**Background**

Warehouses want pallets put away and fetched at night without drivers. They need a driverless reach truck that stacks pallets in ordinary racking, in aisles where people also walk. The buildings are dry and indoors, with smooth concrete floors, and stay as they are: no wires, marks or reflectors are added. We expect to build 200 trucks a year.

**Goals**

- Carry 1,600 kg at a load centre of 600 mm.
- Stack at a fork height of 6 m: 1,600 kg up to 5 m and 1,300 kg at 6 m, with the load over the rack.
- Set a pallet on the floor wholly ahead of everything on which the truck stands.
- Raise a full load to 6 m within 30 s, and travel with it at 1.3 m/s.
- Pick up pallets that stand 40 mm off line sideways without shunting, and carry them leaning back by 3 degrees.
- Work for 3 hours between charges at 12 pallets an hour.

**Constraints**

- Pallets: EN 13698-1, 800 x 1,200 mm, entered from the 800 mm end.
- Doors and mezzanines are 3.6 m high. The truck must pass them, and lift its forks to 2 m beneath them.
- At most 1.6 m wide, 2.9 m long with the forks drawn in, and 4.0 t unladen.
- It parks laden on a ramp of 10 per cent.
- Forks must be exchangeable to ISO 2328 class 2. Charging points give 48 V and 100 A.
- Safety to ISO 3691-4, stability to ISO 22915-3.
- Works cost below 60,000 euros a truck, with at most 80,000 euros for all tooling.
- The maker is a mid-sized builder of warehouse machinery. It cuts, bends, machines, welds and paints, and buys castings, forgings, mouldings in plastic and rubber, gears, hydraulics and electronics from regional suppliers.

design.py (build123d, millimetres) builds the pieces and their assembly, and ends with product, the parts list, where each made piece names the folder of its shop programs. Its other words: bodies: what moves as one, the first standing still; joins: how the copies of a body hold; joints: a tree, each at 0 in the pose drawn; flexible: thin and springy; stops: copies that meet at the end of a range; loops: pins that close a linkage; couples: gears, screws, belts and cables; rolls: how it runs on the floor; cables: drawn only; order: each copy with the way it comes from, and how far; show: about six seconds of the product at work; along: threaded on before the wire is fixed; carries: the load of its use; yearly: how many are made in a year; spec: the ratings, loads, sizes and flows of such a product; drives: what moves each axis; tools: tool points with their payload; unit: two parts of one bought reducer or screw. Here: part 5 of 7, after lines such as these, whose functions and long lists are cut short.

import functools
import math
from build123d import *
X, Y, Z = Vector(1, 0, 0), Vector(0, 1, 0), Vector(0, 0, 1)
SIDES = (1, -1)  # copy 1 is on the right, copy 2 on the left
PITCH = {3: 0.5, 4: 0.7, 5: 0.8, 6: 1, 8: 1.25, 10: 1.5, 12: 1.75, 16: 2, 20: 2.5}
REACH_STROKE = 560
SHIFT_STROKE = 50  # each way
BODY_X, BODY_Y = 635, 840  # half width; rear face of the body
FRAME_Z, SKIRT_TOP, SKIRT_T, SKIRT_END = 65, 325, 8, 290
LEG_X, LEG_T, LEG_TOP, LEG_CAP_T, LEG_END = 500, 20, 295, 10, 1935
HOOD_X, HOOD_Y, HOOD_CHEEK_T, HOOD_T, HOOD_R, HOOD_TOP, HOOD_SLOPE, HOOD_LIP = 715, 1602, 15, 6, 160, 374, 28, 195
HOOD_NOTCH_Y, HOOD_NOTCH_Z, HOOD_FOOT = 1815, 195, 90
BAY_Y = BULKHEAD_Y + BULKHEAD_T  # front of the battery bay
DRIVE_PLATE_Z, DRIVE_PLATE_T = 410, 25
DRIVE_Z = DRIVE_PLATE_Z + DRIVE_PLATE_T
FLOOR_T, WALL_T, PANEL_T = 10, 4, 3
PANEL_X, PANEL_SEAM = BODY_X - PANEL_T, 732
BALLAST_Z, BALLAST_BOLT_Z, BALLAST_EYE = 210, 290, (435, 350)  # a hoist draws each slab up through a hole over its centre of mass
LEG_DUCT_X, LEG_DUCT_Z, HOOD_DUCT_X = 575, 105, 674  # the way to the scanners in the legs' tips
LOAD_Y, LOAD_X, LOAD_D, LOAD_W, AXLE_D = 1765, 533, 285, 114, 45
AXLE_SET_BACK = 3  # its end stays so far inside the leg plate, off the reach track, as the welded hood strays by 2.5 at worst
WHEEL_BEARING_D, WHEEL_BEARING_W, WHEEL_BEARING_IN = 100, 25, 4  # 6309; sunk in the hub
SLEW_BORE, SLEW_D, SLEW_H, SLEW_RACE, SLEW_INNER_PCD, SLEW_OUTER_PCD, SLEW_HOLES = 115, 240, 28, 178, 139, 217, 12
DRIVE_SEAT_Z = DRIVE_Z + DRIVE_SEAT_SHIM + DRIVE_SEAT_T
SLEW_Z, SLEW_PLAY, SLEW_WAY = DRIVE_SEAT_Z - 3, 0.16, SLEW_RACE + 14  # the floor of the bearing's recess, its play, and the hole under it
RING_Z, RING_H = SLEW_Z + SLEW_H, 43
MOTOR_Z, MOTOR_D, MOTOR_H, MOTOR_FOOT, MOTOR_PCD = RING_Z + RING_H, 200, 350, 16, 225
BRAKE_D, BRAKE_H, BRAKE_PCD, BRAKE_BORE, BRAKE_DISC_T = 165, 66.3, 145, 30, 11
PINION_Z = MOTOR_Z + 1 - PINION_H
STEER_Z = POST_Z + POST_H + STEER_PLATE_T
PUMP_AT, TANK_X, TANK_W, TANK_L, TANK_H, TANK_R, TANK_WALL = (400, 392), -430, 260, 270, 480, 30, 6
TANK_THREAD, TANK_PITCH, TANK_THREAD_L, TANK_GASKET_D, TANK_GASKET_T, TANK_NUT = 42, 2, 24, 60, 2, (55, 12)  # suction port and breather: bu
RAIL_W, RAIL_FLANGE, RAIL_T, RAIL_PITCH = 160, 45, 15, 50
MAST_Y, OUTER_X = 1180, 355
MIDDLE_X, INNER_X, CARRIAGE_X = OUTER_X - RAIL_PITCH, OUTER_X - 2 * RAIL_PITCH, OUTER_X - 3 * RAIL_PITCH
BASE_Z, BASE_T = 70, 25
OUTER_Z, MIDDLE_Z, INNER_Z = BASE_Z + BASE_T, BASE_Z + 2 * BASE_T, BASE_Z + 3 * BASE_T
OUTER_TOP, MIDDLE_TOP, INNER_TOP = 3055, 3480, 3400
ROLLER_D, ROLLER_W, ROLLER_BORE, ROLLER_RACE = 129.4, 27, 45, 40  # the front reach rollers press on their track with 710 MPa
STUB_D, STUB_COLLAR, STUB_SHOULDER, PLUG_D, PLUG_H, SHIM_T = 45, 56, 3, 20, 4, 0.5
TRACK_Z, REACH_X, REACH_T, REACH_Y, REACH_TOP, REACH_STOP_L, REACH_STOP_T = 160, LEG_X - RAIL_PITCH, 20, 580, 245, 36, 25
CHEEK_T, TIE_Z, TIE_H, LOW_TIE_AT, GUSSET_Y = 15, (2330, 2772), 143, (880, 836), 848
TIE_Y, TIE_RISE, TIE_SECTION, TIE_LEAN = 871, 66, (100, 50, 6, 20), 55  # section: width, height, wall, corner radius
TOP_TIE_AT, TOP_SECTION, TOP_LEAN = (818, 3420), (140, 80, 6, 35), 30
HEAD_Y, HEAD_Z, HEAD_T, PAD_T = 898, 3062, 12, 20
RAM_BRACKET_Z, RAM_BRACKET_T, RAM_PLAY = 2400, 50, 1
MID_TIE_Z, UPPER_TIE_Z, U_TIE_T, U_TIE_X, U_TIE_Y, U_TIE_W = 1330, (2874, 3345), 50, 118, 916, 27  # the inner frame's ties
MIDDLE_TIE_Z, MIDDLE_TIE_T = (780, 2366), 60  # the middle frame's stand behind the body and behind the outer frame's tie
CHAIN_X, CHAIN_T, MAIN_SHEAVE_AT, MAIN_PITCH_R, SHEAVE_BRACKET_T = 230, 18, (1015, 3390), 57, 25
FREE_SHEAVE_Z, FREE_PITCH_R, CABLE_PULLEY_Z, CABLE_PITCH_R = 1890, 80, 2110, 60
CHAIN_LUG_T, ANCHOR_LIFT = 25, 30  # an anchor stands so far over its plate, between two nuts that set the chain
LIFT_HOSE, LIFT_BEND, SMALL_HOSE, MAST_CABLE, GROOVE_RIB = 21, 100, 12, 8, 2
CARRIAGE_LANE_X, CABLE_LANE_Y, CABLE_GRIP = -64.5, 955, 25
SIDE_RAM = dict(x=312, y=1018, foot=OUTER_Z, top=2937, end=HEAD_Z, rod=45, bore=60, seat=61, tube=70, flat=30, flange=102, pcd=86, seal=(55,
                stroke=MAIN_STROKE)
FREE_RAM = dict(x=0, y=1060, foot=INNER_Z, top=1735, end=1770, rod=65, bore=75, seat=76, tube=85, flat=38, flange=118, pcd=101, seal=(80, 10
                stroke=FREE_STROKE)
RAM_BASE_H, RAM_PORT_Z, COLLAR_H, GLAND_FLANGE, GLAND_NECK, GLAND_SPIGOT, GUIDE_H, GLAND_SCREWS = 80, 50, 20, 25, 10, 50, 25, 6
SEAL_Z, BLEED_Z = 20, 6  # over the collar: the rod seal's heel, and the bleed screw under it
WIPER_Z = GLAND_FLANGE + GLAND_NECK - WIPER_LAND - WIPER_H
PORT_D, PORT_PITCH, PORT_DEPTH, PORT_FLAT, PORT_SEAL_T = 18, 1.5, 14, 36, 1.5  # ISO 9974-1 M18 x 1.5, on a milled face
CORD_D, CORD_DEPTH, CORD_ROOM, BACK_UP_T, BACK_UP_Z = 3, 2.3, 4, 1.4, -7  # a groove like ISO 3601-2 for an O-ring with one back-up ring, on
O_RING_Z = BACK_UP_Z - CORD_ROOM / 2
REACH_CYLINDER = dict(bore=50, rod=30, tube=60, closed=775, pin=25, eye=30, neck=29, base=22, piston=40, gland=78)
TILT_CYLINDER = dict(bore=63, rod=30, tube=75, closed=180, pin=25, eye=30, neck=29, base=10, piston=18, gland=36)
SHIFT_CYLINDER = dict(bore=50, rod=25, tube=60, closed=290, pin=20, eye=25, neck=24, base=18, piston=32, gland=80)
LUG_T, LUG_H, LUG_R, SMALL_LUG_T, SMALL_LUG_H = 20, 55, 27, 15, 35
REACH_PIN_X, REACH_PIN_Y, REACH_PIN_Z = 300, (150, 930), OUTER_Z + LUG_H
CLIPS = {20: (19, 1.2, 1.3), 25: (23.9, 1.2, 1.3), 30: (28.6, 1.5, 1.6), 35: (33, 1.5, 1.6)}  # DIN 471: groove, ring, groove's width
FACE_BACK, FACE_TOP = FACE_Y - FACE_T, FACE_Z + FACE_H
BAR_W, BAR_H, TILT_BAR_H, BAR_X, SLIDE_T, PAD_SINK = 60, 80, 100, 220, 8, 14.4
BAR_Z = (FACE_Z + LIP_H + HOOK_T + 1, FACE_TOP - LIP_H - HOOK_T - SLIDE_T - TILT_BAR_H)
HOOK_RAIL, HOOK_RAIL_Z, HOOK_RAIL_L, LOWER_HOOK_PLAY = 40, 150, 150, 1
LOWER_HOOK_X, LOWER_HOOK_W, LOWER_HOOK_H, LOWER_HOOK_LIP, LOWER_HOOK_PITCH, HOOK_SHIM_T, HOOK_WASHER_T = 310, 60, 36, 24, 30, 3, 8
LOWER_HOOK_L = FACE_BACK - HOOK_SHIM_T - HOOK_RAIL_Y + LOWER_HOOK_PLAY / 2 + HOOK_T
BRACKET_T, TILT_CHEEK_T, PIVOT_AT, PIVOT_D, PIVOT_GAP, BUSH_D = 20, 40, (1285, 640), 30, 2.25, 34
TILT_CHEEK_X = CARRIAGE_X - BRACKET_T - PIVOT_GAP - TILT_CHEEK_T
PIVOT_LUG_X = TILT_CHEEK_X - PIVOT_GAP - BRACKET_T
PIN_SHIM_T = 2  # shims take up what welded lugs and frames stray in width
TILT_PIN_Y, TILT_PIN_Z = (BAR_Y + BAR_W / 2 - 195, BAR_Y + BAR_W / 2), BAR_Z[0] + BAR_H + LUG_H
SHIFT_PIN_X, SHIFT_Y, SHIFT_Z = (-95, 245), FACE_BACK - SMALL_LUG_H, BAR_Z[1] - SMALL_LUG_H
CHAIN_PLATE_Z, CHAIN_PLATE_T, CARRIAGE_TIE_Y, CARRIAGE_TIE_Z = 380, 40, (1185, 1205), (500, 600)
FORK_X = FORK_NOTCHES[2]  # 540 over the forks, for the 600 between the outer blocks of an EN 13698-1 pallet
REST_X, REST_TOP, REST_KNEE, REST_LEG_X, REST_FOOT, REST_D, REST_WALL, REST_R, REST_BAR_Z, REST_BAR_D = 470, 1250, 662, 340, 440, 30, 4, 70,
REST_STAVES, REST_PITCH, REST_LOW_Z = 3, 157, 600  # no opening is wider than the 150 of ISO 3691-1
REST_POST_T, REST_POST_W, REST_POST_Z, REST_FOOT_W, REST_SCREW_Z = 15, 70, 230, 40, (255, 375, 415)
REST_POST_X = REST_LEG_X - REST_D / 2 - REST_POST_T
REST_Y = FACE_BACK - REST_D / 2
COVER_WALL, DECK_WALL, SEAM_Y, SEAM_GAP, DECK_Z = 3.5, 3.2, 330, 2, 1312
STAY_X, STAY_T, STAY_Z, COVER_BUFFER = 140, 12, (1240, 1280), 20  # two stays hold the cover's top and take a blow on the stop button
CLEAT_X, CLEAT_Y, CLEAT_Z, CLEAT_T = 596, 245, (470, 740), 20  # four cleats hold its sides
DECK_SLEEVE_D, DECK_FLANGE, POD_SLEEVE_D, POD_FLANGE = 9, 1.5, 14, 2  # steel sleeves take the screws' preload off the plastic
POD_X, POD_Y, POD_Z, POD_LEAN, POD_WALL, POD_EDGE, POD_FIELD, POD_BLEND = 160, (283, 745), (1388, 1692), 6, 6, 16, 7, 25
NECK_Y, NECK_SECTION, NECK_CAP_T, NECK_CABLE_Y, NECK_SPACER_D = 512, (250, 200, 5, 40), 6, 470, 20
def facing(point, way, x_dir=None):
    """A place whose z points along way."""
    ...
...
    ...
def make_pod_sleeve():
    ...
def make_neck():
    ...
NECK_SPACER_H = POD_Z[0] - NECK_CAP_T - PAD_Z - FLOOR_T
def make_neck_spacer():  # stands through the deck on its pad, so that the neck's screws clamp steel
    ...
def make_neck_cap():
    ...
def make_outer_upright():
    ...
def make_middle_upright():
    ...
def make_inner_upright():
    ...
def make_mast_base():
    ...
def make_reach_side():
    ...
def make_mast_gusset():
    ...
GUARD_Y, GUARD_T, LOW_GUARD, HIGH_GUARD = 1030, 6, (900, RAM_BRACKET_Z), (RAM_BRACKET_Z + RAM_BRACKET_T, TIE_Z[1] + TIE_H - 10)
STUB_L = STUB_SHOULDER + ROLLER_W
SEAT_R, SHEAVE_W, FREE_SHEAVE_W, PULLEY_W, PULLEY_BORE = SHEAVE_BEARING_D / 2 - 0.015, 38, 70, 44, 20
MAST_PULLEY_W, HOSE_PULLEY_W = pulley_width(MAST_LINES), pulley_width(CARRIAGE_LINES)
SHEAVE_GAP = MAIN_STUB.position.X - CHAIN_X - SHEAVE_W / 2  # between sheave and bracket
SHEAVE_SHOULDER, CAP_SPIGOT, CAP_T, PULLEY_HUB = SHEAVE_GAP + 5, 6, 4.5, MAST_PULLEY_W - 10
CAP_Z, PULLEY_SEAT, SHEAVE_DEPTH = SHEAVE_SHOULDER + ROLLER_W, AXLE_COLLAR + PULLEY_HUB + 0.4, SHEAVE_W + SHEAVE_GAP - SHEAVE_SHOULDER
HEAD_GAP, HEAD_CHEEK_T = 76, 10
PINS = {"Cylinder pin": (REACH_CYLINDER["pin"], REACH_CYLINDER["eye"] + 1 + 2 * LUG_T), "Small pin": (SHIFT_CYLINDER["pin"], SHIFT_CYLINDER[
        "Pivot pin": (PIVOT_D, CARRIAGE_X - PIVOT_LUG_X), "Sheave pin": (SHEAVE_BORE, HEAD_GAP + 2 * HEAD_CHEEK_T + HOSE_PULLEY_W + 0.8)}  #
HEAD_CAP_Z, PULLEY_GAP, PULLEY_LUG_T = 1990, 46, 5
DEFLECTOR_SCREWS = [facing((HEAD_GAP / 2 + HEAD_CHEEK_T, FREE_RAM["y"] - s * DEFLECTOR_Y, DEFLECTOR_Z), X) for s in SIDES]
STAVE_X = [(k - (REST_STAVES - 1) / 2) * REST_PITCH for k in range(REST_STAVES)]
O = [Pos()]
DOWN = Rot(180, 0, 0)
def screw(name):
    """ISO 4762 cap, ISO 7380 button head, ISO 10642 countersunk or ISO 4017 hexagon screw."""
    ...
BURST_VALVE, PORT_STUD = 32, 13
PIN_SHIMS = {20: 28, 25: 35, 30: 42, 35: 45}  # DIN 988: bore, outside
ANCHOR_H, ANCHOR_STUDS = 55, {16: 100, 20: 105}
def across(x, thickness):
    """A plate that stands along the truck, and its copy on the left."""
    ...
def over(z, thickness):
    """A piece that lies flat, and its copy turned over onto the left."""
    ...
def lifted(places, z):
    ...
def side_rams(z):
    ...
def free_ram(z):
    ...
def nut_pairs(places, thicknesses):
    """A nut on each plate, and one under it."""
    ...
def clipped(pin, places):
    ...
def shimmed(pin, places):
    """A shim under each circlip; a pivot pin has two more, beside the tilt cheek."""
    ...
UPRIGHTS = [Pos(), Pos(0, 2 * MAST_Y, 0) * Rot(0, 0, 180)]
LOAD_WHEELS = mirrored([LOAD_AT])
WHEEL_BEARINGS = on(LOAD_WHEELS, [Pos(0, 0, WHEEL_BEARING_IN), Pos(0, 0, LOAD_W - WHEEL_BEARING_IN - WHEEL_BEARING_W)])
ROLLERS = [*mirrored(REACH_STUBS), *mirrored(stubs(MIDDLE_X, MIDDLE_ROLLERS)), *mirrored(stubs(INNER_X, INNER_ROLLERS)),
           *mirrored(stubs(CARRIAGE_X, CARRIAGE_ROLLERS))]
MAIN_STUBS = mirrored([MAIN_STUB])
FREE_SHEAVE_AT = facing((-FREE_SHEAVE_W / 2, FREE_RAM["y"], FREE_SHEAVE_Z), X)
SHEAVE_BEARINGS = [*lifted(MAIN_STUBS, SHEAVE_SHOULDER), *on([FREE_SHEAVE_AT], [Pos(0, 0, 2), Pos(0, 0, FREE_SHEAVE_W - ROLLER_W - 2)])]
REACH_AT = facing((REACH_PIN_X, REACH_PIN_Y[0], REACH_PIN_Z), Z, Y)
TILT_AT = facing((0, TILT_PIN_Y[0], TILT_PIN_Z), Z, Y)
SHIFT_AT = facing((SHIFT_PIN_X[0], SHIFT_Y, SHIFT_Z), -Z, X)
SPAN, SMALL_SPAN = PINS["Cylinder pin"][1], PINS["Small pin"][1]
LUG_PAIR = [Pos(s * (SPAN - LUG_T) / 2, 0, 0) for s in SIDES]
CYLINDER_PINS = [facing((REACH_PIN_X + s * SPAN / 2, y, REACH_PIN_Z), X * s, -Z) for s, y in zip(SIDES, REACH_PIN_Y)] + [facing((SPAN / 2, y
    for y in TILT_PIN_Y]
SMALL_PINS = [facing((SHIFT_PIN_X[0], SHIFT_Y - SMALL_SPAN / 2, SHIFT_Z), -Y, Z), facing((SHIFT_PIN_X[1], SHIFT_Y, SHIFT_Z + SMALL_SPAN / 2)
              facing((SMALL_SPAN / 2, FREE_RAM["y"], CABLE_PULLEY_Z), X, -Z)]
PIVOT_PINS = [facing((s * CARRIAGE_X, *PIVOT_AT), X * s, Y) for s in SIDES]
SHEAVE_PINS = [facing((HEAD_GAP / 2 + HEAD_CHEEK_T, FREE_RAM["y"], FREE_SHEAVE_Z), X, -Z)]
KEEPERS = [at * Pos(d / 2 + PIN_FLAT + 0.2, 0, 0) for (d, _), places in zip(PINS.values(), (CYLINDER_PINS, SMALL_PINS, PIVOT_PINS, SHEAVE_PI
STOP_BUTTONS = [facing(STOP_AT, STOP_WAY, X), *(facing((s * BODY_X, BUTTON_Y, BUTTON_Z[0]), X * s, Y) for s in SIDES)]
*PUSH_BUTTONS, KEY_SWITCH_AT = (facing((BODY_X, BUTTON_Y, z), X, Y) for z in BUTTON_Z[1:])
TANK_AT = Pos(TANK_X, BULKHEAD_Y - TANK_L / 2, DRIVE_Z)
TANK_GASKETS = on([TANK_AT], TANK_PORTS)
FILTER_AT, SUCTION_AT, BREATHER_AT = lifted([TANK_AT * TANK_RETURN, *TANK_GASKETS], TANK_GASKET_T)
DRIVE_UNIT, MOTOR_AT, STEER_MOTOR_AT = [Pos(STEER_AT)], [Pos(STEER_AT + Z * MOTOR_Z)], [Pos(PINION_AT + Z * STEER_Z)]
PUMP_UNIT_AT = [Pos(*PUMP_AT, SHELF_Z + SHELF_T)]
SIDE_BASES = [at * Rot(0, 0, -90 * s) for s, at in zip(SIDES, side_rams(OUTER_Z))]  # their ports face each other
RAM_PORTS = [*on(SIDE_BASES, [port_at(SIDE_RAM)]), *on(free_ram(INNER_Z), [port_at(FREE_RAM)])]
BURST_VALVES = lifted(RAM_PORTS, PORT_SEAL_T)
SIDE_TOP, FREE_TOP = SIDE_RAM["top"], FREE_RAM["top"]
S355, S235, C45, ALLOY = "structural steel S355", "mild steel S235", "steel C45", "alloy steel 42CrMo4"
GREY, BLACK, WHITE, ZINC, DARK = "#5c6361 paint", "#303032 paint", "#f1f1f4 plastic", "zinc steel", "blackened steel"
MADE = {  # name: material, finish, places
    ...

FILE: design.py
    "Drive plate": (S355, GREY, O),
    "Leg side": (S355, GREY, across(BODY_X - SKIRT_T, SKIRT_T)), "Leg flare": (S235, GREY, over(FRAME_Z, LEG_TOP - LEG_CAP_T - FRAME_Z)),
    "Leg plate": (S355, GREY, across(LEG_X, LEG_T)),
    "Leg cap": (S355, GREY, over(LEG_TOP, -LEG_CAP_T)), "Leg sole": (S355, GREY, over(FRAME_Z, LEG_CAP_T)), "Hood": (S235, GREY, across(LEG_X + LEG_T, HOOD_W)),
    "Hood cheek": (S355, GREY, across(HOOD_X, -HOOD_CHEEK_T)), "Scanner bracket": (S235, GREY, across(HOOD_X - HOOD_CHEEK_T, -SKIRT_T)),
    "Reach track": (S355, GREY, over(TRACK_Z, 0)),
    "Cylinder shelf": (S355, GREY, O), "Battery floor": (S235, GREY, O), "Rear wall": (S235, GREY, O), "Front post": (S235, GREY, across(PANEL_X, -30)),
    "Rear post": (S235, GREY, across(PANEL_X, -30)), "Tray ledge": (S235, GREY, [Pos(), Pos(0, BODY_Y - WALL_T - BAY_Y - 52, 0)]), "Deck pad": (S235, GREY, O),
    "Light post": (S235, GREY, O), "Battery stop": (S235, GREY, O), "Pump shelf": (S235, GREY, O),
    "Shelf gusset": (S235, GREY, [Pos(), Pos(-230 - FLOOR_T, 0, 0)]),
    "Tank stop": (S235, GREY, O), "Cover stay": (S235, GREY, across(STAY_X - STAY_T / 2, STAY_T)),
    "Cylinder lug": (S355, BLACK, on([Pos(REACH_PIN_X, y, REACH_PIN_Z - LUG_H) for y in REACH_PIN_Y], LUG_PAIR)),
    "Shift lug": (S355, BLACK, [*(facing((SHIFT_PIN_X[0], SHIFT_Y + s * (SMALL_SPAN - SMALL_LUG_T) / 2, BAR_Z[1]), -Z, Y) for s in SIDES),
                                *(facing((SHIFT_PIN_X[1], FACE_BACK, SHIFT_Z + s * (SMALL_SPAN - SMALL_LUG_T) / 2), -Y, Z) for s in SIDES)]),
    "Ballast": (S235, BLACK, over(BALLAST_Z, DRIVE_PLATE_Z - BALLAST_Z)),
    "Reach stop": (S355, ZINC, over(TRACK_Z + RAIL_W / 2, REACH_STOP_T)),
    "Load axle": (ALLOY, "ground steel", [facing((s * (LEG_X + AXLE_SET_BACK), LOAD_Y, LOAD_D / 2), X * s, -Z) for s in SIDES]),
    "Inner spacer": (S235, ZINC, lifted(LOAD_WHEELS, LEG_X + LEG_T + 0.3 - LOAD_X)), "Outer spacer": (S235, ZINC, lifted(LOAD_WHEELS, LOAD_W - WHEEL_BEARING_IN)),
    "Axle cap": (S235, BLACK, across(HOOD_X, PANEL_T)), "Ring gear": (ALLOY, "steel", [Pos(STEER_AT + Z * RING_Z)]),
    "Steering pinion": ("case-hardening steel 16MnCr5", "steel", [Pos(PINION_AT + Z * PINION_Z)]),
    "End washer": (S235, ZINC, [Pos(PINION_AT + Z * (PINION_Z - 4)), PULLEY_AXLE_AT * Pos(0, 0, PULLEY_SEAT)]),
    "Steering post": (S235, ZINC, POSTS), "Steering plate": (S355, BLACK, O), "Oil tank": ("HDPE", "#e8e6dc plastic", [TANK_AT]), "Tank strap": (S235, ZINC, O),
    "Tray": ("aluminium 5052-H32", "aluminium", O), "Lamp board": ("FR4", "green", [BOARD_AT]),
    "Front cover": ("ABS", WHITE, O), "Deck": ("ABS", WHITE, O), "Side panel": (S235, GREY, across(PANEL_X, PANEL_T)), "Control strip": (S235, GREY, O),
    "Charging strip": (S235, GREY, O),
    "Pod": ("HDPE", WHITE, O), "Neck": (S235, BLACK, O), "Neck cap": (S235, BLACK, O), "Deck sleeve": (S235, ZINC, DECK_SCREWS),
    "Pod sleeve": (S235, ZINC, NECK_SCREWS),
    "Neck spacer": (S235, BLACK, lifted(NECK_SCREWS, -POD_WALL - NECK_CAP_T - NECK_SPACER_H)),
    "Outer upright": (S355, BLACK, UPRIGHTS), "Middle upright": (S355, BLACK, UPRIGHTS), "Inner upright": (S355, BLACK, UPRIGHTS), "Mast base": (S355, BLACK, O),
    "Reach side": (S355, BLACK, across(REACH_X, -REACH_T)), "Mast gusset": (S355, BLACK, across(OUTER_X, CHEEK_T)),
    "Tie cheek": (S355, BLACK, [Pos(0, 0, z) * at for z in TIE_Z for at in across(OUTER_X, CHEEK_T)]),
    "Tie beam": (S355, BLACK, [*(Pos(0, TIE_Y, z + TIE_RISE) * Rot(TIE_LEAN, 0, 0) for z in TIE_Z), Pos(0, *LOW_TIE_AT) * Rot(90, 0, 0)]),
    "Top beam": (S355, BLACK, [Pos(0, *TOP_TIE_AT) * Rot(TOP_LEAN, 0, 0)]), "Ram bracket": (S355, BLACK, over(RAM_BRACKET_Z, RAM_BRACKET_T)),
    "Low ram guard": (S235, BLACK, across(OUTER_X, -GUARD_T)), "High ram guard": (S235, BLACK, across(OUTER_X, -GUARD_T)), "Camera bracket": (S235, BLACK, O),
    "Middle foot": (S355, BLACK, O), "Top cheek": (S355, BLACK, across(OUTER_X, CHEEK_T)), "Head plate": (S355, BLACK, across(OUTER_X, -HEAD_T)),
    "Ram pad": (S355, BLACK, over(HEAD_Z, PAD_T)), "Head rib": (S355, BLACK, over(MIDDLE_TOP - 30, 20)),
    "Sheave bracket": (S355, BLACK, across(MAIN_STUB.position.X, SHEAVE_BRACKET_T)),
    "Inner foot": (S355, BLACK, O), "Inner mid tie": (S355, BLACK, O), "Inner upper tie": (S355, BLACK, [Pos(0, 0, z) for z in UPPER_TIE_Z]),
    "Roller stub": (S355, "steel", ROLLERS), "Thrust plug": ("phosphor bronze", "bronze", lifted(ROLLERS, STUB_L + SHIM_T)),
    "Clamp bracket": (S235, BLACK, [*MAST_CLAMPS, SAFETY_SWITCHES[2] * Pos(0, -CLAMP_FEET[0].position.Y, 0)]),
    "Sheave stub": (S355, "steel", MAIN_STUBS), "Sheave cap": (S235, ZINC, lifted(MAIN_STUBS, CAP_Z)), "Chain lug": (S355, BLACK, O),
    "Pulley axle": (S355, "steel", [PULLEY_AXLE_AT]), "Mast pulley": ("acetal (POM)", "black plastic", lifted([PULLEY_AXLE_AT], AXLE_COLLAR + 0.2)),
    "Main sheave": (C45, DARK, on(MAIN_STUBS, [Pos(0, 0, SHEAVE_W + SHEAVE_GAP) * DOWN])), "Free sheave": (C45, DARK, [FREE_SHEAVE_AT]),
    "Hose pulley": ("acetal (POM)", "black plastic", [facing((CARRIAGE_LANE_X - HOSE_PULLEY_W / 2, FREE_RAM["y"], FREE_SHEAVE_Z), X)]),
    "Sheave spacer": (S235, ZINC, on([FREE_SHEAVE_AT], [Pos(0, 0, -2.8), Pos(0, 0, FREE_SHEAVE_W - 2)])),
    "Cylinder pin": (ALLOY, DARK, CYLINDER_PINS), "Small pin": (ALLOY, DARK, SMALL_PINS), "Pivot pin": (ALLOY, DARK, PIVOT_PINS),
    "Sheave pin": (ALLOY, DARK, SHEAVE_PINS),
    "Pin keeper": (S235, BLACK, KEEPERS),
    "Side ram base": (S355, BLACK, SIDE_BASES), "Side ram barrel": (S355, BLACK, side_rams(OUTER_Z + RAM_BASE_H)),
    "Side ram collar": (S355, BLACK, side_rams(SIDE_TOP - COLLAR_H)),
    "Side ram gland": ("cast iron", DARK, side_rams(SIDE_TOP)), "Side ram rod": ("hardened shaft steel", "chrome", side_rams(guide_top(SIDE_RAM))),
    "Side ram guide": ("phosphor bronze", "bronze", side_rams(guide_top(SIDE_RAM) - GUIDE_H)),
    "Free ram base": (S355, BLACK, free_ram(INNER_Z)), "Free ram barrel": (S355, BLACK, free_ram(INNER_Z + RAM_BASE_H)),
    "Free ram collar": (S355, BLACK, free_ram(FREE_TOP - COLLAR_H)),
    "Free ram gland": ("cast iron", DARK, free_ram(FREE_TOP)), "Free ram rod": ("hardened shaft steel", "chrome", free_ram(guide_top(FREE_RAM))),
    "Free ram guide": ("phosphor bronze", "bronze", free_ram(guide_top(FREE_RAM) - GUIDE_H)),
    "Deflector": ("acetal (POM)", "black plastic", lifted(DEFLECTOR_SCREWS, 1 - HEAD_CHEEK_T - HEAD_GAP)),
    "Deflector sleeve": (S235, ZINC, lifted(DEFLECTOR_SCREWS, -HEAD_CHEEK_T - HEAD_GAP)),
    "Head block": (S355, BLACK, O), "Head cheek": (S355, BLACK, across(HEAD_GAP / 2, HEAD_CHEEK_T)), "Head cap": (S355, BLACK, O),
    "Pulley lug": (S355, BLACK, across(PULLEY_GAP / 2, PULLEY_LUG_T)),
    "Carriage bracket": (S355, BLACK, across(CARRIAGE_X, -BRACKET_T)), "Chain plate": (S355, BLACK, O), "Tilt shelf": (S355, BLACK, O),
    "Carriage tie": (S355, BLACK, O),
    "Tilt cheek": (S355, BLACK, across(TILT_CHEEK_X, TILT_CHEEK_T)), "Tilt bar": (S355, BLACK, O), "Thrust bar": (S355, BLACK, O),
    "Slide pad": ("phosphor bronze", "bronze", SLIDES),
    "Hook pad": ("phosphor bronze", "bronze", [HOOK_SLIDE]), "Backrest foot": (S355, BLACK, across(REST_POST_X + REST_POST_T, REST_FOOT_W)),
    "Shifter plate": (S355, BLACK, O), "Shifter hook": (S355, BLACK, O), "Pivot lug": (S355, BLACK, across(PIVOT_LUG_X, BRACKET_T)),
    "Backrest": (S355, BLACK, O), "Backrest rail": (S235, BLACK, [facing((-REST_POST_X, REST_Y, z), X) for z in (REST_BAR_Z, REST_LOW_Z)]),
    "Backrest stave": (S235, BLACK, [Pos(x, REST_Y, REST_BAR_Z + REST_BAR_D / 2) for x in STAVE_X]),
    "Backrest side rail": (S235, BLACK, mirrored([facing((REST_POST_X + REST_POST_T, REST_Y, REST_BAR_Z), X)])),
    "Backrest strut": (S235, BLACK, [Pos(0, REST_Y, REST_LOW_Z + REST_BAR_D / 2)]),
    "Middle tie": (S355, BLACK, [Pos(0, 0, z) for z in MIDDLE_TIE_Z]), "Pulley hanger": (S355, BLACK, O),
    "Guard pin": (S235, BLACK, [*mirrored([CHAIN_GUARD]), HOSE_GUARD]), "Carriage stop": (S355, BLACK, CARRIAGE_STOPS),
    "Cable pulley": ("acetal (POM)", "black plastic", [facing((-PULLEY_W / 2, FREE_RAM["y"], CABLE_PULLEY_Z), X)]),
    "Reach dog": (S355, BLACK, over(REACH_TOP, REACH_T)), "Hose tray": (S235, GREY, O), "Battery skid": ("acetal (POM)", "black plastic", SKIDS),
    "Service panel": (S235, GREY, O), "Pod lid": ("ABS", WHITE, [POD_HATCH_AT]), "Cover sleeve": (S235, ZINC, mirrored([STAY_SCREW])),
    "Cover cleat": ("ABS", WHITE, [Pos(0, 0, z) * at for at in over(0, 0) for z in CLEAT_Z]),
    "Drive seat": (S355, GREY, O), "Scanner shelf": (S235, GREY, over(HOOD_FOOT, SKIRT_T)), "Head shoe": ("phosphor bronze", "bronze", HEAD_SHOES),
    "Shelf lug": (S355, BLACK, LUG_PAIR), "Thrust lug": (S355, BLACK, LUG_PAIR), "Hook rail": (S355, BLACK, across(BAR_X, HOOK_RAIL_L)),

    "Lower hook": (C45, DARK, LOWER_HOOKS), "Hook shim": (S235, ZINC, lifted(LOWER_HOOKS, -HOOK_SHIM_T)), "Hook washer": (S355, ZINC, lifted(LOWER_HOOKS, LOWER_HOOK_L)),
    "Backrest post": (S355, BLACK, across(REST_POST_X, REST_POST_T)), "Camera stay": (S235, BLACK, O)}

# Screws that go into metal are set with medium thread locker, except those of the panels and covers
SCREWS = {  # name: standard, places
    "Slewing screw": ("ISO4762 M8x40", SLEW_SCREWS), "Ring gear screw": ("ISO4762 M8x90", GEAR_SCREWS), "Motor screw": ("ISO4762 M10x35", MOTOR_SCREWS),
    "Brake screw": ("ISO4762 M8x80", BRAKE_SCREWS), "Wheel bolt": ("ISO4017 M12x30", WHEEL_BOLTS), "Post screw": ("ISO4017 M16x140", POST_SCREWS),
    "Steering screw": ("ISO4762 M8x30", STEER_SCREWS), "Pinion screw": ("ISO4762 M8x20", [Pos(PINION_AT + Z * (PINION_Z - 4)) * DOWN]),
    "Pump screw": ("ISO4762 M10x30", PUMP_SCREWS),
    "Flange screw": ("ISO4762 M8x35", on(PUMP_UNIT_AT, PUMP_FEET)), "Strap screw": ("ISO4762 M8x20", STRAP_SCREWS),
    "Valve screw": ("ISO4762 M8x25", on([VALVE_AT], VALVE_FEET)), "Ballast bolt": ("ISO4017 M20x50", mirrored(BALLAST_BOLTS)),
    "Battery screw": ("ISO4762 M10x30", BATTERY_SCREWS), "Tray screw": ("ISO4762 M8x25", TRAY_SCREWS), "Unit screw": ("ISO4762 M6x14", UNIT_SCREWS),
    "Board screw": ("ISO4762 M3x6", [BOARD_AT * Pos(*p, BOARD_T) for p in BOARD_HOLES]), "Sink screw": ("ISO4762 M6x16", on(SINKS, SINK_FEET)),
    "Fan screw": ("ISO4762 M4x16", [*on([FAN_AT], FAN_FEET), *on(SINK_FANS, SINK_FAN_FEET)]), "Hatch screw": ("ISO7380 M6x12", HATCH_SCREWS),
    "Skid screw": ("ISO10642 M6x16", lifted(on(SKIDS, SKID_FEET), -0.48)), "Axle screw": ("ISO7380 M8x16", mirrored([AXLE_SCREW])),
    "Cover screw": ("ISO7380 M6x16", lifted(mirrored([STAY_SCREW]), DECK_FLANGE)), "Cleat screw": ("ISO7380 M5x10", mirrored(CLEAT_SCREWS)),
    "Lid screw": ("ISO7380 M5x10", lifted(on([POD_HATCH_AT], POD_HATCH_FEET), WALL_T)), "Selector screw": ("ISO4762 M6x25", on([SELECTOR_AT], SELECTOR_FEET)),
    "Sensor screw": ("ISO4762 M6x16", on([STEER_SENSOR_AT, PALLET_SWITCH_AT], ENCODER_FEET)),
    "Stop screw": ("ISO4762 M12x40", [*mirrored(STOP_SCREWS), *on(CARRIAGE_STOPS, CARRIAGE_STOP_FEET)]), "Cap screw": ("ISO7380 M6x16", mirrored(CAP_SCREWS)),
    "Panel screw": ("ISO7380 M6x12", mirrored([*EDGE_SCREWS, *POST_PANEL_SCREWS, *STRIP_PANEL_SCREWS])),
    "Deck screw": ("ISO7380 M6x12", lifted(DECK_SCREWS, DECK_FLANGE)),
    "Neck screw": ("ISO4762 M10x100", lifted(NECK_SCREWS, POD_FLANGE)), "Light screw": ("ISO7380 M5x20", [*LIGHT_SCREWS, *lifted(LAMPS, 5.5)]),
    "Screen screw": ("ISO7380 M5x16", lifted(on([SCREEN_AT], SCREEN_FEET), 10)), "Beacon screw": ("ISO7380 M5x16", lifted(on([BEACON_AT], BEACON_FEET), 10)),
    "Edge screw": ("ISO4762 M6x16", lifted([*NOSE_PINS, *mirrored([*BUMPER_PINS, *HOOD_PINS])], 8)), "Charger screw": ("ISO4762 M5x20", on([CHARGER_AT], CHARGER_FEET)),
    "Scanner screw": ("ISO7380 M5x12", on([NOSE_SCANNER_AT], NOSE_SCANNER_FEET)), "Shelf screw": ("ISO7380 M5x16", on(HOOD_SCANNERS, HOOD_SCANNER_FEET)),
    "Seat bolt": ("ISO4017 M20x50", SEAT_BOLTS), "Filter screw": ("ISO4762 M5x16", on([FILTER_AT], FILTER_FEET)),
    "Camera screw": ("ISO4762 M5x12", on([CAMERA_AT, PALLET_CAMERA_AT], CAMERA_FEET)),
    "Encoder screw": ("ISO4762 M6x16", [*on(WIRE_ENCODERS, ENCODER_FEET), *on([HEIGHT_ENCODER_AT], HEIGHT_ENCODER_FEET),
                                        *on([CARRIAGE_BOX_AT, JUNCTION_BOX_AT], ENCODER_FEET)]),
    "Deflector screw": ("ISO4762 M8x110", DEFLECTOR_SCREWS),
    "Clamp screw": ("ISO4762 M6x35", [*on(MAST_CLAMPS, CLAMP_FEET), *on(CARRIAGE_CLAMPS, CARRIAGE_CLAMP_FEET)]),
    "Sheave bolt": ("ISO4017 M8x25", lifted(MAIN_STUBS, CAP_Z + CAP_T)), "Pulley bolt": ("ISO4017 M8x20", lifted([PULLEY_AXLE_AT], PULLEY_SEAT + 4)),
    "Foot bolt": ("ISO4017 M16x45", [at * DOWN for at in (*side_rams(BASE_Z), *free_ram(MIDDLE_Z))]),
    "Guide bolt": ("ISO4017 M16x55", [at * DOWN for at in (*side_rams(guide_top(SIDE_RAM) - GUIDE_H), *free_ram(guide_top(FREE_RAM) - GUIDE_H))]),
    "Rod bolt": ("ISO4017 M16x45", [*side_rams(HEAD_Z + PAD_T), *free_ram(FREE_RAM["end"] + PAD_T)]),
    "Gland screw": ("ISO4762 M8x40", [at for ram, places in ((SIDE_RAM, side_rams), (FREE_RAM, free_ram))
                                      for at in on(places(ram["top"] + GLAND_FLANGE), ring_of((0, 0, 0), ram["pcd"], GLAND_SCREWS))]),
    "Pad screw": ("ISO10642 M6x16", lifted(on([*SLIDES, HOOK_SLIDE], SLIDE_FEET), -0.48)), "Backrest screw": ("ISO4762 M12x55", REST_SCREWS),
    "Hook bolt": ("ISO4017 M12x100", lifted(on(LOWER_HOOKS, LOWER_HOOK_FEET), HOOK_WASHER_T)),
    "Shoe screw": ("ISO10642 M6x16", lifted(on(HEAD_SHOES, SHOE_FEET), -0.48)), "Switch screw": ("ISO4762 M6x25", on(SAFETY_SWITCHES, SWITCH_FEET)),
    "Fork lock screw": ("ISO4017 M16x50", FORK_SCREWS)}
SCREW_FINISHES = {f"{name} screw": finish for finish, names in ((GREY, ("Panel", "Cleat", "Hatch")), ("#f1f1f4 paint", ("Deck", "Cover", "Lid")),
                                                                (DARK, ("Screen", "Cap", "Axle"))) for name in names}


def female(places, d, depth, start=0, pitch=None):
    """The tapped holes of a bought unit."""
    return [{"male": False, "d": d, "pitch": pitch or PITCH[d], "from": list((at * Pos(0, 0, -start)).position),
             "to": list((at * Pos(0, 0, -start - depth)).position)} for at in places]


def male(d, length, pitch=None):
    return [{"male": True, "d": d, "pitch": pitch or PITCH[d], "from": [0, 0, 0], "to": [0, 0, -length]}]


GEARBOX = "helical and bevel wheel gearbox 20:1, 1200 N m, oil-filled, on taper roller bearings"
TRACTION = "induction traction motor 48 V 6.5 kW 2300 rpm, with two-channel encoder and temperature sensor"
STEERING = "steering gear motor 48 V 0.6 kW 1350 rpm, planetary gearbox 46:1, absolute encoder"
BRAKE = "spring-applied brake 60 N m, 24 V, bore 30, 165 x 66.3"
SLEWING = "bolted crossed roller bearing 115 x 240 x 28, sealed, plain holes in both rings, static 135 kN"
MAST_ROLLER = f"mast roller bearing {ROLLER_BORE} x {ROLLER_D} x {ROLLER_W}, sealed"
FORK = "forged fork arm 100 x 40 x 1070, ISO 2328 class 2A, proved to ISO 2330, 1000 kg at 600 mm, with a 24 V photo sensor in its tip"
CONTACTOR = "main contactor 48 V 400 A, coil 24 V, with mirror contact"
SAFE_DRIVE = "CAN, key input with precharge, two-channel safe torque off"
KEY_SWITCH = "key switch 22 mm, two positions"
ISOLATOR = "battery isolator switch 48 V 600 A with padlockable handle, for a 22 mm panel hole"
SHEAVE_BEARING, WHEEL_BEARING = "double-row ball bearing 3207-2RS, 35 x 72 x 27", "ball bearing 6309-2RS, 45 x 100 x 25"
DRIVE_WHEEL, LOAD_WHEEL = "polyurethane drive wheel 330 x 140 on cast iron, 2500 kg", "polyurethane load wheel 285 x 114 on cast iron, 2600 kg"
E_STOP, PUSH = "emergency stop button 22 mm, 40 mm head, twist release", "industrial push button 22 mm, momentary"
BEACON, NOSE_LASER, HOOD_LASER = "LED beacon with sounder 24 V 5 W, red", "safety laser scanner 24 V 4 W, 5 m field", "compact safety laser scanner 24 V 3 W, 270 degrees"
SENSING, TWIN_WIRE = ", with stroke sensor", "two wires with a drum and a sensor each, CANopen Safety"
REACH_NAME, TILT_NAME, SHIFT_NAME = (f"short-build double-acting hydraulic cylinder {c['bore']}/{c['rod']}, stroke {stroke}, eyes for {c['pin']} mm pins, 180 bar{more}"
                                     for c, stroke, more in ((REACH_CYLINDER, REACH_STROKE + 5, ""), (TILT_CYLINDER, 46, SENSING),
                                         (SHIFT_CYLINDER, 2 * SHIFT_STROKE, SENSING)))
AMBER, RED, PLASTIC = "#c8964b polyurethane", "#d22a22 plastic", "#2a2a2c plastic"
BOUGHT = {  # name: as sold, material, finish, grams, places, threads
    "Slewing outer ring": (SLEWING, "bearing steel", "ground steel", 3970, [Pos(STEER_AT + Z * SLEW_Z)]),
    "Slewing inner ring": (SLEWING, "bearing steel", "ground steel", 2830, [Pos(STEER_AT + Z * SLEW_Z)]),
    "Gearbox housing": (GEARBOX, "cast iron", BLACK, 38000, DRIVE_UNIT, female(ring_of((0, 0, SLEW_Z), SLEW_INNER_PCD, SLEW_HOLES), 8, 22)),
    "Gearbox input": (GEARBOX, "steel", "steel", 850, DRIVE_UNIT), "Gearbox countershaft": (GEARBOX, "steel", "steel", 5000, DRIVE_UNIT),
    "Gearbox output": (GEARBOX, "steel", "steel", 8800, DRIVE_UNIT, female([Pos(-STEER_AT) * at for at in WHEEL_BOLTS], 12, 20, 15)),
    "Drive wheel": (DRIVE_WHEEL, "cast iron", BLACK, 13000, [WHEEL_AT]), "Drive tyre": (DRIVE_WHEEL, "polyurethane", AMBER, 4500, [WHEEL_AT]),
    "Traction stator": (TRACTION, "steel", "#8d9094 paint", 36000, MOTOR_AT, female(ring_of((0, 0, MOTOR_H), BRAKE_PCD, 3, 90), 8, 18)),
    "Traction rotor": (TRACTION, "steel", "steel", 17000, MOTOR_AT),
    "Brake body": (BRAKE, "steel", ZINC, 5220, lifted(MOTOR_AT, MOTOR_H)), "Brake disc": (BRAKE, "steel", "black linings", 578, lifted(MOTOR_AT, MOTOR_H)),
    "Steering motor": (STEERING, "steel", BLACK, 13500, STEER_MOTOR_AT, female([at * DOWN for at in ring_of((0, 0, 0), 92, 4, 45)], 8, 16)),
    "Steering shaft": (STEERING, "steel", "steel", 700, STEER_MOTOR_AT, female([Pos(0, 0, PINION_Z + 0.5 - STEER_Z) * DOWN], 8, 20)),
    "Pinion key": ("parallel key DIN 6885 A 8 x 7 x 63", "steel", "steel", 27, STEER_MOTOR_AT),
    "Load wheel": (LOAD_WHEEL, "cast iron", GREY, 17000, LOAD_WHEELS), "Load tyre": (LOAD_WHEEL, "polyurethane", AMBER, 2900, LOAD_WHEELS),
    "Wheel bearing inner": (WHEEL_BEARING, "bearing steel", "ground steel", 380, WHEEL_BEARINGS),
    "Wheel bearing outer": (WHEEL_BEARING, "bearing steel", "ground steel", 450, WHEEL_BEARINGS),
    "Roller inner": (MAST_ROLLER, "bearing steel", "ground steel", 720, lifted(ROLLERS, STUB_SHOULDER)),
    "Roller outer": (MAST_ROLLER, "bearing steel", DARK, 1530, lifted(ROLLERS, STUB_SHOULDER)),
    "Sheave bearing inner": (SHEAVE_BEARING, "bearing steel", "ground steel", 210, SHEAVE_BEARINGS),
    "Sheave bearing outer": (SHEAVE_BEARING, "bearing steel", "ground steel", 230, SHEAVE_BEARINGS),
    "Pivot bush": ("wrapped composite bush 30 x 34 x 40", "bronze", "bronze", 60, mirrored([facing((TILT_CHEEK_X, *PIVOT_AT), X)])),
    "Pump motor": ("induction pump motor 48 V 8.6 kW, with encoder and splined socket", "steel", "#8d9094 paint", 46000, PUMP_UNIT_AT, female(PUMP_FEET, 8, 18, 20)),
    "Gear pump": ("gear pump 16 ml a turn, 200 bar, splined shaft", "aluminium", "aluminium", 3800, PUMP_UNIT_AT),
    "Valve block": ("three-section proportional valve block 24 V, 40 l/min, relief 175 bar, lock valves, two-channel load pressure sensor and hand lowering valve", "steel", ZINC,
                    15000, [VALVE_AT]),
    "Selector valve": ("6/2 solenoid selector valve 24 V 20 W, 25 l/min, 250 bar, with lock valves on its four outlets", "steel", ZINC, 3200, [SELECTOR_AT]),
    "Fork": (FORK, ALLOY, BLACK, 46000, [Pos(s * FORK_X, 0, 0) for s in SIDES], female([Pos(-FORK_X, 0, 0) * FORK_SCREWS[0]], 16, 42)),
    "Fork tip sensor": (FORK, "pbt", PLASTIC, 10, [Pos(s * FORK_X, 0, 0) for s in SIDES]),
    "Grease nipple": ("grease nipple DIN 71412 A M6", "steel", ZINC, 3, NIPPLES, male(6, 5.5)),
    "Tank gasket": ("flat gasket 42 x 60 x 2, NBR", "rubber NBR", "black rubber", 4, TANK_GASKETS),
    "Filter gasket": ("flange gasket 105 x 140 x 2 with six holes, NBR", "rubber NBR", "black rubber", 16, [TANK_AT * TANK_RETURN]),
    "Tank nut": ("bulkhead lock nut M42 x 2", "steel", ZINC, 115, on(TANK_GASKETS, [Pos(0, 0, -TANK_WALL) * DOWN]),
                 female([Pos(0, 0, TANK_NUT[1])], TANK_THREAD, TANK_NUT[1], pitch=TANK_PITCH)),
    "Return filter": ("flanged tank-top return filter 10 micron, 60 l/min, with outlet tube", "aluminium", "aluminium", 1300, [FILTER_AT]),
    "Breather": ("filler breather on a bulkhead neck M42 x 2", "pa6", PLASTIC, 110, [BREATHER_AT], male(TANK_THREAD, TANK_THREAD_L, TANK_PITCH)),
    "Suction fitting": ("bulkhead suction strainer M42 x 2, for SAE 100R4 hose DN25", "aluminium", "aluminium", 330, [SUCTION_AT],
                        male(TANK_THREAD, TANK_THREAD_L, TANK_PITCH)),
    "Suction clip": ("rubber-lined stand-off pipe clip for 36 mm, M8 stud", "steel", ZINC, 110, SUCTION_CLIPS, male(8, 16)),
    "Reach barrel": (REACH_NAME, "steel", BLACK, 6400, [REACH_AT]),
    "Reach rod": (REACH_NAME, "steel", "chrome", 4750, [REACH_AT * Pos(REACH_PIN_Y[1] - REACH_PIN_Y[0] - REACH_CYLINDER["closed"], 0, 0)]),
    "Tilt barrel": (TILT_NAME, "steel", BLACK, 2400, [TILT_AT]),
    "Tilt rod": (TILT_NAME, "steel", "chrome", 1400, [TILT_AT * Pos(TILT_PIN_Y[1] - TILT_PIN_Y[0] - TILT_CYLINDER["closed"], 0, 0)]),
    "Shift barrel": (SHIFT_NAME, "steel", BLACK, 2900, [SHIFT_AT]),
    "Shift rod": (SHIFT_NAME, "steel", "chrome", 1550, [SHIFT_AT * Pos(SHIFT_PIN_X[1] - SHIFT_PIN_X[0] - SHIFT_CYLINDER["closed"], 0, 0) * Rot(90, 0, 0)]),
    "Side ram seal": ("hydraulic rod seal 45 x 55 x 7, polyurethane u-cup, 400 bar", "TPU", "blue", 5.3, on(side_rams(SIDE_TOP + SEAL_Z), [DOWN])),
    "Free ram seal": ("hydraulic rod seal 65 x 80 x 10, polyurethane u-cup, 400 bar", "TPU", "blue", 16, on(free_ram(FREE_TOP + SEAL_Z), [DOWN])),
    "Side ram wiper": ("rod wiper seal 45 x 53 x 5, 7 over the lip, NBR", "rubber NBR", "black rubber", 3, side_rams(SIDE_TOP + WIPER_Z)),
    "Free ram wiper": ("rod wiper seal 65 x 73 x 5, 7 over the lip, NBR", "rubber NBR", "black rubber", 5, free_ram(FREE_TOP + WIPER_Z)),
    "Side ram O-ring": ("ORING 56x3", "rubber NBR", "black rubber", 1.6, side_rams(SIDE_TOP + O_RING_Z)),
    "Free ram O-ring": ("ORING 71x3", "rubber NBR", "black rubber", 2, free_ram(FREE_TOP + O_RING_Z)),
    "Side ram back-up ring": ("back-up ring 56.4 x 61 x 1.4, PTFE, scarf-cut", "PTFE", "white plastic", 1.3, side_rams(SIDE_TOP + BACK_UP_Z)),
    "Free ram back-up ring": ("back-up ring 71.4 x 76 x 1.4, PTFE, scarf-cut", "PTFE", "white plastic", 1.6, free_ram(FREE_TOP + BACK_UP_Z)),
    # the forks can't fall faster than 0.4 m/s before a burst valve shuts
    "Side burst valve": ("hose-burst valve M18 x 1.5 in a banjo block, 18 l/min, 250 bar", "steel", ZINC, 220, BURST_VALVES[:2], male(PORT_D, PORT_STUD, PORT_PITCH)),
    "Burst valve": ("hose-burst valve M18 x 1.5 in a banjo block, 40 l/min, 250 bar", "steel", ZINC, 220, BURST_VALVES[2:], male(PORT_D, PORT_STUD, PORT_PITCH)),
    "Port seal": ("bonded seal M18, 18.7 x 26 x 1.5", "steel", ZINC, 3, RAM_PORTS),
    "Bleed screw": ("bleed nipple M6, cone seat, 8 across flats", "steel", ZINC, 5,
                    [*on(side_rams(SIDE_TOP), [bleed_at(SIDE_RAM)]), *on(free_ram(FREE_TOP), [bleed_at(FREE_RAM)])], male(6, 8)),
    "Main anchor": ("chain anchor M16 for LH1244", "steel", DARK, 480, lifted(mirrored(MAIN_ANCHORS), ANCHOR_LIFT), male(16, ANCHOR_STUDS[16])),
    "Free anchor": ("chain anchor M20 for LH1288", "steel", DARK, 930, lifted(FREE_ANCHORS, ANCHOR_LIFT), male(20, ANCHOR_STUDS[20])),
    "Main anchor nut": ("ISO4032 M16", "steel", ZINC, 34, mirrored(nut_pairs(MAIN_ANCHORS, (RAM_BRACKET_T, BASE_T)))),
    "Free anchor nut": ("ISO4032 M20", "steel", ZINC, 65, nut_pairs(FREE_ANCHORS, (CHAIN_LUG_T, CHAIN_PLATE_T))),
    "Charger nut": ("ISO7040 M5", "steel", ZINC, 1.5, [at * Pos(0, 0, -10 - PANEL_T) * DOWN for at in SCREWS["Charger screw"][1]]),
    "Lamp nut": ("ISO7040 M5", "steel", ZINC, 1.5, on([*lifted(LIGHT_SCREWS, -6), *LAMPS], [Pos(0, 0, -COVER_WALL) * DOWN])),
    "Deflector nut": ("ISO7040 M8", "steel", ZINC, 5, on(DEFLECTOR_SCREWS, [Pos(0, 0, -HEAD_GAP - 2 * HEAD_CHEEK_T) * DOWN])),
    "Shim": ("shim ring 20.2 x 40 x 0.5, from a set of 0.2, 0.5 and 1", "steel", "steel", 3.7, lifted(ROLLERS, STUB_L)),
    "Seat shim": ("shim ring 22 x 56 x 2, stacked from a set of 0.05 to 2", "steel", "steel", 33, lifted(SEAT_BOLTS, DRIVE_Z - DRIVE_SEAT_Z)),
    "Mast hose clamp": ("split hose clamp with rubber insert, for four lines", "pp", PLASTIC, 60, MAST_CLAMPS),
    "Carriage hose clamp": ("split hose clamp with rubber insert, for two lines", "pp", PLASTIC, 60, CARRIAGE_CLAMPS),
    "Cable grip": (f"stand-off cable grip for {MAST_CABLE} mm, M6 stud", "pa6", PLASTIC, 9, CABLE_GRIPS, male(6, 10)),
    **{pin.replace("pin", "shim"): (f"shim ring {d} x {PIN_SHIMS[d]} x {PIN_SHIM_T}, from a set of 0.5, 1, 1.5 and 2", "steel", "steel", d / 4, shimmed(pin, MADE[pin][2]))
       for pin, (d, _) in PINS.items()},
    **{pin.replace("pin", "circlip"): (f"shaft circlip DIN 471 {d} x {CLIPS[d][1]}, groove {CLIPS[d][0]} x {CLIPS[d][2]}", "spring steel", "blackened spring steel",
                                       d / 10, clipped(pin, MADE[pin][2]))
       for pin, (d, _) in PINS.items()},
    "Buffer": ("rubber buffer 30 x 30 M8, one stud", "rubber NR", "black rubber", 40, BUFFERS, male(8, 18)),
    "Grommet": ("cable grommet 12 x 7 for 6 mm plate", "rubber EPDM", "black rubber", 1, mirrored([facing((HOOD_DUCT_X, HOOD_Y + HOOD_T, LEG_DUCT_Z), Y)])),

    "Cover buffer": ("rubber buffer 20 x 20 M6, one stud", "rubber NR", "black rubber", 14, [*mirrored([STAY_AT]), *POST_BUFFERS], male(6, 18)),
    "Battery": ("lithium iron phosphate traction battery 48 V 300 Ah, 600 A (900 A for 10 s), in a steel case, with protection, thermistors and CAN", "steel", "#3a4a5c paint", 330000, O),
    **{name: ("fuse 300 A 80 V in a holder", "pa6", PLASTIC, 300, [UNIT_AT[name]]) for name in ("Fuse holder", "Pump fuse")},
    "Converter fuse": ("fuse 15 A 80 V in a holder", "pa6", PLASTIC, 80, [UNIT_AT["Converter fuse"]]),
    "Steering fuse": ("fuse 40 A 80 V in a holder", "pa6", PLASTIC, 80, [UNIT_AT["Steering fuse"]]),
    **{name: (CONTACTOR, "pa6", PLASTIC, 1100, [UNIT_AT[name]]) for name in ("Contactor", "Pump contactor")},
    "Isolator": (ISOLATOR, "pa6", PLASTIC, 480, lifted([ISOLATOR_AT], -PANEL_T), female(O, 22, 14, pitch=1.5)),
    "Isolator handle": (ISOLATOR, "pa6", RED, 50, [ISOLATOR_AT], male(22, 16, 1.5)),
    "Traction inverter": (f"induction motor inverter 48 V 450 A, {SAFE_DRIVE}", "aluminium", PLASTIC, 4100, [UNIT_AT["Traction inverter"]]),
    "Pump inverter": (f"induction motor inverter 48 V 450 A, {SAFE_DRIVE}, valve outputs", "aluminium", PLASTIC, 4100, [UNIT_AT["Pump inverter"]]),
    "Steering controller": (f"steering motor controller 48 V 45 A, {SAFE_DRIVE}", "aluminium", PLASTIC, 1200, [UNIT_AT["Steering controller"]]),
    "Converter": ("isolated converter 48 V to 24 V 20 A, fused", "aluminium", "aluminium", 1000, [UNIT_AT["Converter"]]),
    "Computer": ("vehicle computer 24 V 40 W with inertial sensor, radio, Ethernet and CAN", "aluminium", "aluminium", 2000, [UNIT_AT["Computer"]]),
    "Safety controller": ("two-channel safety controller 24 V 8 W, with CANopen Safety, encoder inputs and 4 A outputs", "pc", "yellow plastic", 500, [UNIT_AT["Safety controller"]]),
    "Standoff": ("hexagon standoff M3 x 10, male and female", "brass", "brass", 2, [BOARD_AT * Pos(*p, -STANDOFF_H) for p in BOARD_HOLES],
                 male(3, 6) + female([Pos(0, 0, STANDOFF_H)], 3, 7)),
    "Fan": ("axial fan 120 x 120 x 25, 24 V 4 W, tapped M4", "pbt", PLASTIC, 160, [FAN_AT], female(FAN_FEET, 4, 25, WALL_T)),
    "Sink fan": ("axial fan 80 x 80 x 25, 24 V 5 W, tapped M4", "pbt", PLASTIC, 90, SINK_FANS, female(SINK_FAN_FEET, 4, 25, WALL_T)),
    "Heat sink": ("finned heat sink 190 x 176 x 80, 0.15 K/W with its fan", "aluminium", "aluminium", 2150, SINKS),
    "Steering sensor": ("two-channel gear tooth sensor 24 V, on a foot", "pbt", PLASTIC, 140, [STEER_SENSOR_AT]),
    "Pallet switch": ("time-of-flight pallet sensor 24 V, 10 to 500 mm, two switching points", "pbt", PLASTIC, 90, [PALLET_SWITCH_AT]),
    "Slack switch": ("inductive slack-chain sensor 24 V on a post, M8 stud", "aluminium", BLACK, 70, SLACK_SWITCHES, male(8, 12)),
    "Charging contacts": ("charging contact pad 48 V 100 A, dead until the charger answers", "pa6", "copper", 600, [CHARGER_AT]),
    "Safety edge": ("safety edge bumper 58 x 42, 24 V, rubber on a steel carrier, formed to the vehicle", "rubber EPDM", "#1e1e1e rubber", 10000, O),
    "Nose scanner": (NOSE_LASER, "aluminium", "#6d7274 paint", 550, [NOSE_SCANNER_AT]),
    "Nose scanner window": (NOSE_LASER, "pc", "#15161a plastic", 150, [NOSE_SCANNER_AT]),
    "Hood scanner": (HOOD_LASER, "aluminium", "#8b8f90 paint", 250, HOOD_SCANNERS, female(HOOD_SCANNER_FEET, 5, 10, SKIRT_T)),
    "Hood scanner window": (HOOD_LASER, "pc", "#15161a plastic", 90, HOOD_SCANNERS),
    "Camera": ("3D camera 24 V 6 W", "aluminium", "#48484b paint", 500, [CAMERA_AT, PALLET_CAMERA_AT]),
    "Wire encoder": (f"twin draw-wire encoder 2 m, 24 V, {TWIN_WIRE}", "aluminium", BLACK, 550, WIRE_ENCODERS),
    "Height encoder": (f"twin draw-wire encoder 3 m, 24 V, {TWIN_WIRE}, with a terminal box of six glands", "aluminium", BLACK, 2300, [HEIGHT_ENCODER_AT]),
    "Safety switch": ("inductive safety sensor 24 V, 10 mm range, two tested outputs, PL d", "pbt", "yellow plastic", 50, SAFETY_SWITCHES),
    "Junction box": ("sealed distributor 24 V with four M12 sockets: hybrid line in and out, CAN drop, safety sensor", "pbt", PLASTIC, 160, [JUNCTION_BOX_AT]),
    "Carriage box": ("sealed Ethernet I/O module and switch 24 V 3 W with nine M12 sockets: hybrid feed, powered camera port, 2 A valve output, four switch and two analogue inputs",
                     "pbt", PLASTIC, 380, [CARRIAGE_BOX_AT]),
    "Screen": ("touch screen 12 inch, 24 V 15 W", "glass", "#2c2c2c plastic", 1900, [SCREEN_AT]),
    "Insert": ("INSERT M5x6", "brass", "brass", 0.5, [*POD_INSERTS, *lifted(mirrored(CLEAT_SCREWS), -PANEL_T), *on([TANK_AT], TANK_INSERTS)]),
    "Beacon base": (BEACON, "abs", PLASTIC, 110, [BEACON_AT]), "Beacon lens": (BEACON, "pc", RED, 70, [BEACON_AT]),
    "Light strip": ("LED status light bar 24 V 6 W, 430 long, with M8 plug", "pc", "white plastic", 300, O),
    "Corner lamp": ("LED marker lamp 24 V 2 W, 150 x 40, with M8 plug", "pc", "#d9dbe0 plastic", 80, LAMPS),
    "Stop button": (E_STOP, "pa6", PLASTIC, 14, STOP_BUTTONS, male(22, 16, 1.5)), "Stop button head": (E_STOP, "pa6", RED, 14, STOP_BUTTONS),
    "Stop contacts": ("screw-on contact block for a 22 mm button, 2 NC, with plug", "pa6", "grey plastic", 32,
                      [at * Pos(0, 0, -t) for at, t in zip(STOP_BUTTONS, (COVER_WALL, PANEL_T, PANEL_T))], female(O, 22, 14, pitch=1.5)),
    "Push button": (PUSH, "pa6", PLASTIC, 15, PUSH_BUTTONS, male(22, 16, 1.5)), "Push button cap": (PUSH, "pc", PLASTIC, 3, PUSH_BUTTONS),
    "Push contacts": ("screw-on contact block for a 22 mm button, 1 NO", "pa6", "grey plastic", 22, lifted(PUSH_BUTTONS, -PANEL_T), female(O, 22, 14, pitch=1.5)),
    "Key switch": (KEY_SWITCH, "pa6", PLASTIC, 15, [KEY_SWITCH_AT], male(22, 16, 1.5)), "Key switch barrel": (KEY_SWITCH, "zinc", DARK, 20, [KEY_SWITCH_AT]),
    "Key contacts": ("screw-on contact block for a 22 mm switch, 48 V 16 A", "pa6", "grey plastic", 32, lifted([KEY_SWITCH_AT], -PANEL_T), female(O, 22, 14, pitch=1.5))}
PLACES = {**{name: row[2] for name, row in MADE.items()}, **{name: row[1] for name, row in SCREWS.items()}, **{name: row[4] for name, row in BOUGHT.items()}}


def placed(name, piece=None):
    piece = screw(SCREWS[name][0]) if piece is None else piece
    return [at * piece for at in PLACES[name]]


if __name__ == "__main__":
    assembly = Compound(children=[
        *placed("Skirt", make_skirt()),  # Skirt
        *placed("Scanner pocket", make_scanner_pocket()),  # Scanner pocket
        *placed("Bulkhead", make_bulkhead()),  # Bulkhead
        *placed("Drive web", make_drive_web()),  # Drive web
        *placed("Drive plate", make_drive_plate()),  # Drive plate
        *placed("Leg side", make_leg_side()),  # Leg side
        *placed("Leg flare", make_leg_flare()),  # Leg flare
        *placed("Leg plate", make_leg_plate()),  # Leg plate
        *placed("Leg cap", make_leg_cap()),  # Leg cap
        *placed("Leg sole", make_leg_sole()),  # Leg sole
        *placed("Hood", make_hood()),  # Hood
        *placed("Hood cheek", make_hood_cheek()),  # Hood cheek
        *placed("Scanner bracket", make_scanner_bracket()),  # Scanner bracket
        *placed("Reach track", make_reach_track()),  # Reach track
        *placed("Cylinder shelf", make_cylinder_shelf()),  # Cylinder shelf
        *placed("Battery floor", make_battery_floor()),  # Battery floor
        *placed("Rear wall", make_rear_wall()),  # Rear wall
        *placed("Front post", make_front_post()),  # Front post
        *placed("Rear post", make_rear_post()),  # Rear post
        *placed("Tray ledge", make_tray_ledge()),  # Tray ledge
        *placed("Deck pad", make_deck_pad()),  # Deck pad
        *placed("Light post", make_light_post()),  # Light post
        *placed("Battery stop", make_battery_stop()),  # Battery stop
        *placed("Pump shelf", make_pump_shelf()),  # Pump shelf
        *placed("Shelf gusset", make_shelf_gusset()),  # Shelf gusset
        *placed("Tank stop", make_tank_stop()),  # Tank stop
        *placed("Cover stay", make_cover_stay()),  # Cover stay
        *placed("Cylinder lug", make_cylinder_lug()),  # Cylinder lug
        *placed("Shift lug", make_shift_lug()),  # Shift lug
        *placed("Ballast", make_ballast()),  # Ballast
        *placed("Reach stop", make_reach_stop()),  # Reach stop
        *placed("Load axle", make_load_axle()),  # Load axle
        *placed("Inner spacer", make_inner_spacer()),  # Inner spacer
        *placed("Outer spacer", make_outer_spacer()),  # Outer spacer
        *placed("Axle cap", make_axle_cap()),  # Axle cap
        *placed("Ring gear", make_ring_gear()),  # Ring gear
        *placed("Steering pinion", make_steering_pinion()),  # Steering pinion
        *placed("End washer", make_end_washer()),  # End washer
        *placed("Steering post", make_steering_post()),  # Steering post
        *placed("Steering plate", make_steering_plate()),  # Steering plate
        *placed("Oil tank", make_oil_tank()),  # Oil tank
        *placed("Tank strap", make_tank_strap()),  # Tank strap
        *placed("Tray", make_tray()),  # Tray
        *placed("Lamp board", make_lamp_board()),  # Lamp board
        *placed("Front cover", make_front_cover()),  # Front cover
        *placed("Deck", make_deck()),  # Deck
        *placed("Side panel", make_side_panel()),  # Side panel
        *placed("Control strip", make_control_strip()),  # Control strip
        *placed("Charging strip", make_charging_strip()),  # Charging strip
        *placed("Pod", make_pod()),  # Pod
        *placed("Neck", make_neck()),  # Neck
        *placed("Neck cap", make_neck_cap()),  # Neck cap
        *placed("Deck sleeve", make_deck_sleeve()),  # Deck sleeve
        *placed("Pod sleeve", make_pod_sleeve()),  # Pod sleeve
        *placed("Neck spacer", make_neck_spacer()),  # Neck spacer
        *placed("Outer upright", make_outer_upright()),  # Outer upright
        *placed("Middle upright", make_middle_upright()),  # Middle upright
        *placed("Inner upright", make_inner_upright()),  # Inner upright
        *placed("Mast base", make_mast_base()),  # Mast base
        *placed("Reach side", make_reach_side()),  # Reach side
        *placed("Mast gusset", make_mast_gusset()),  # Mast gusset
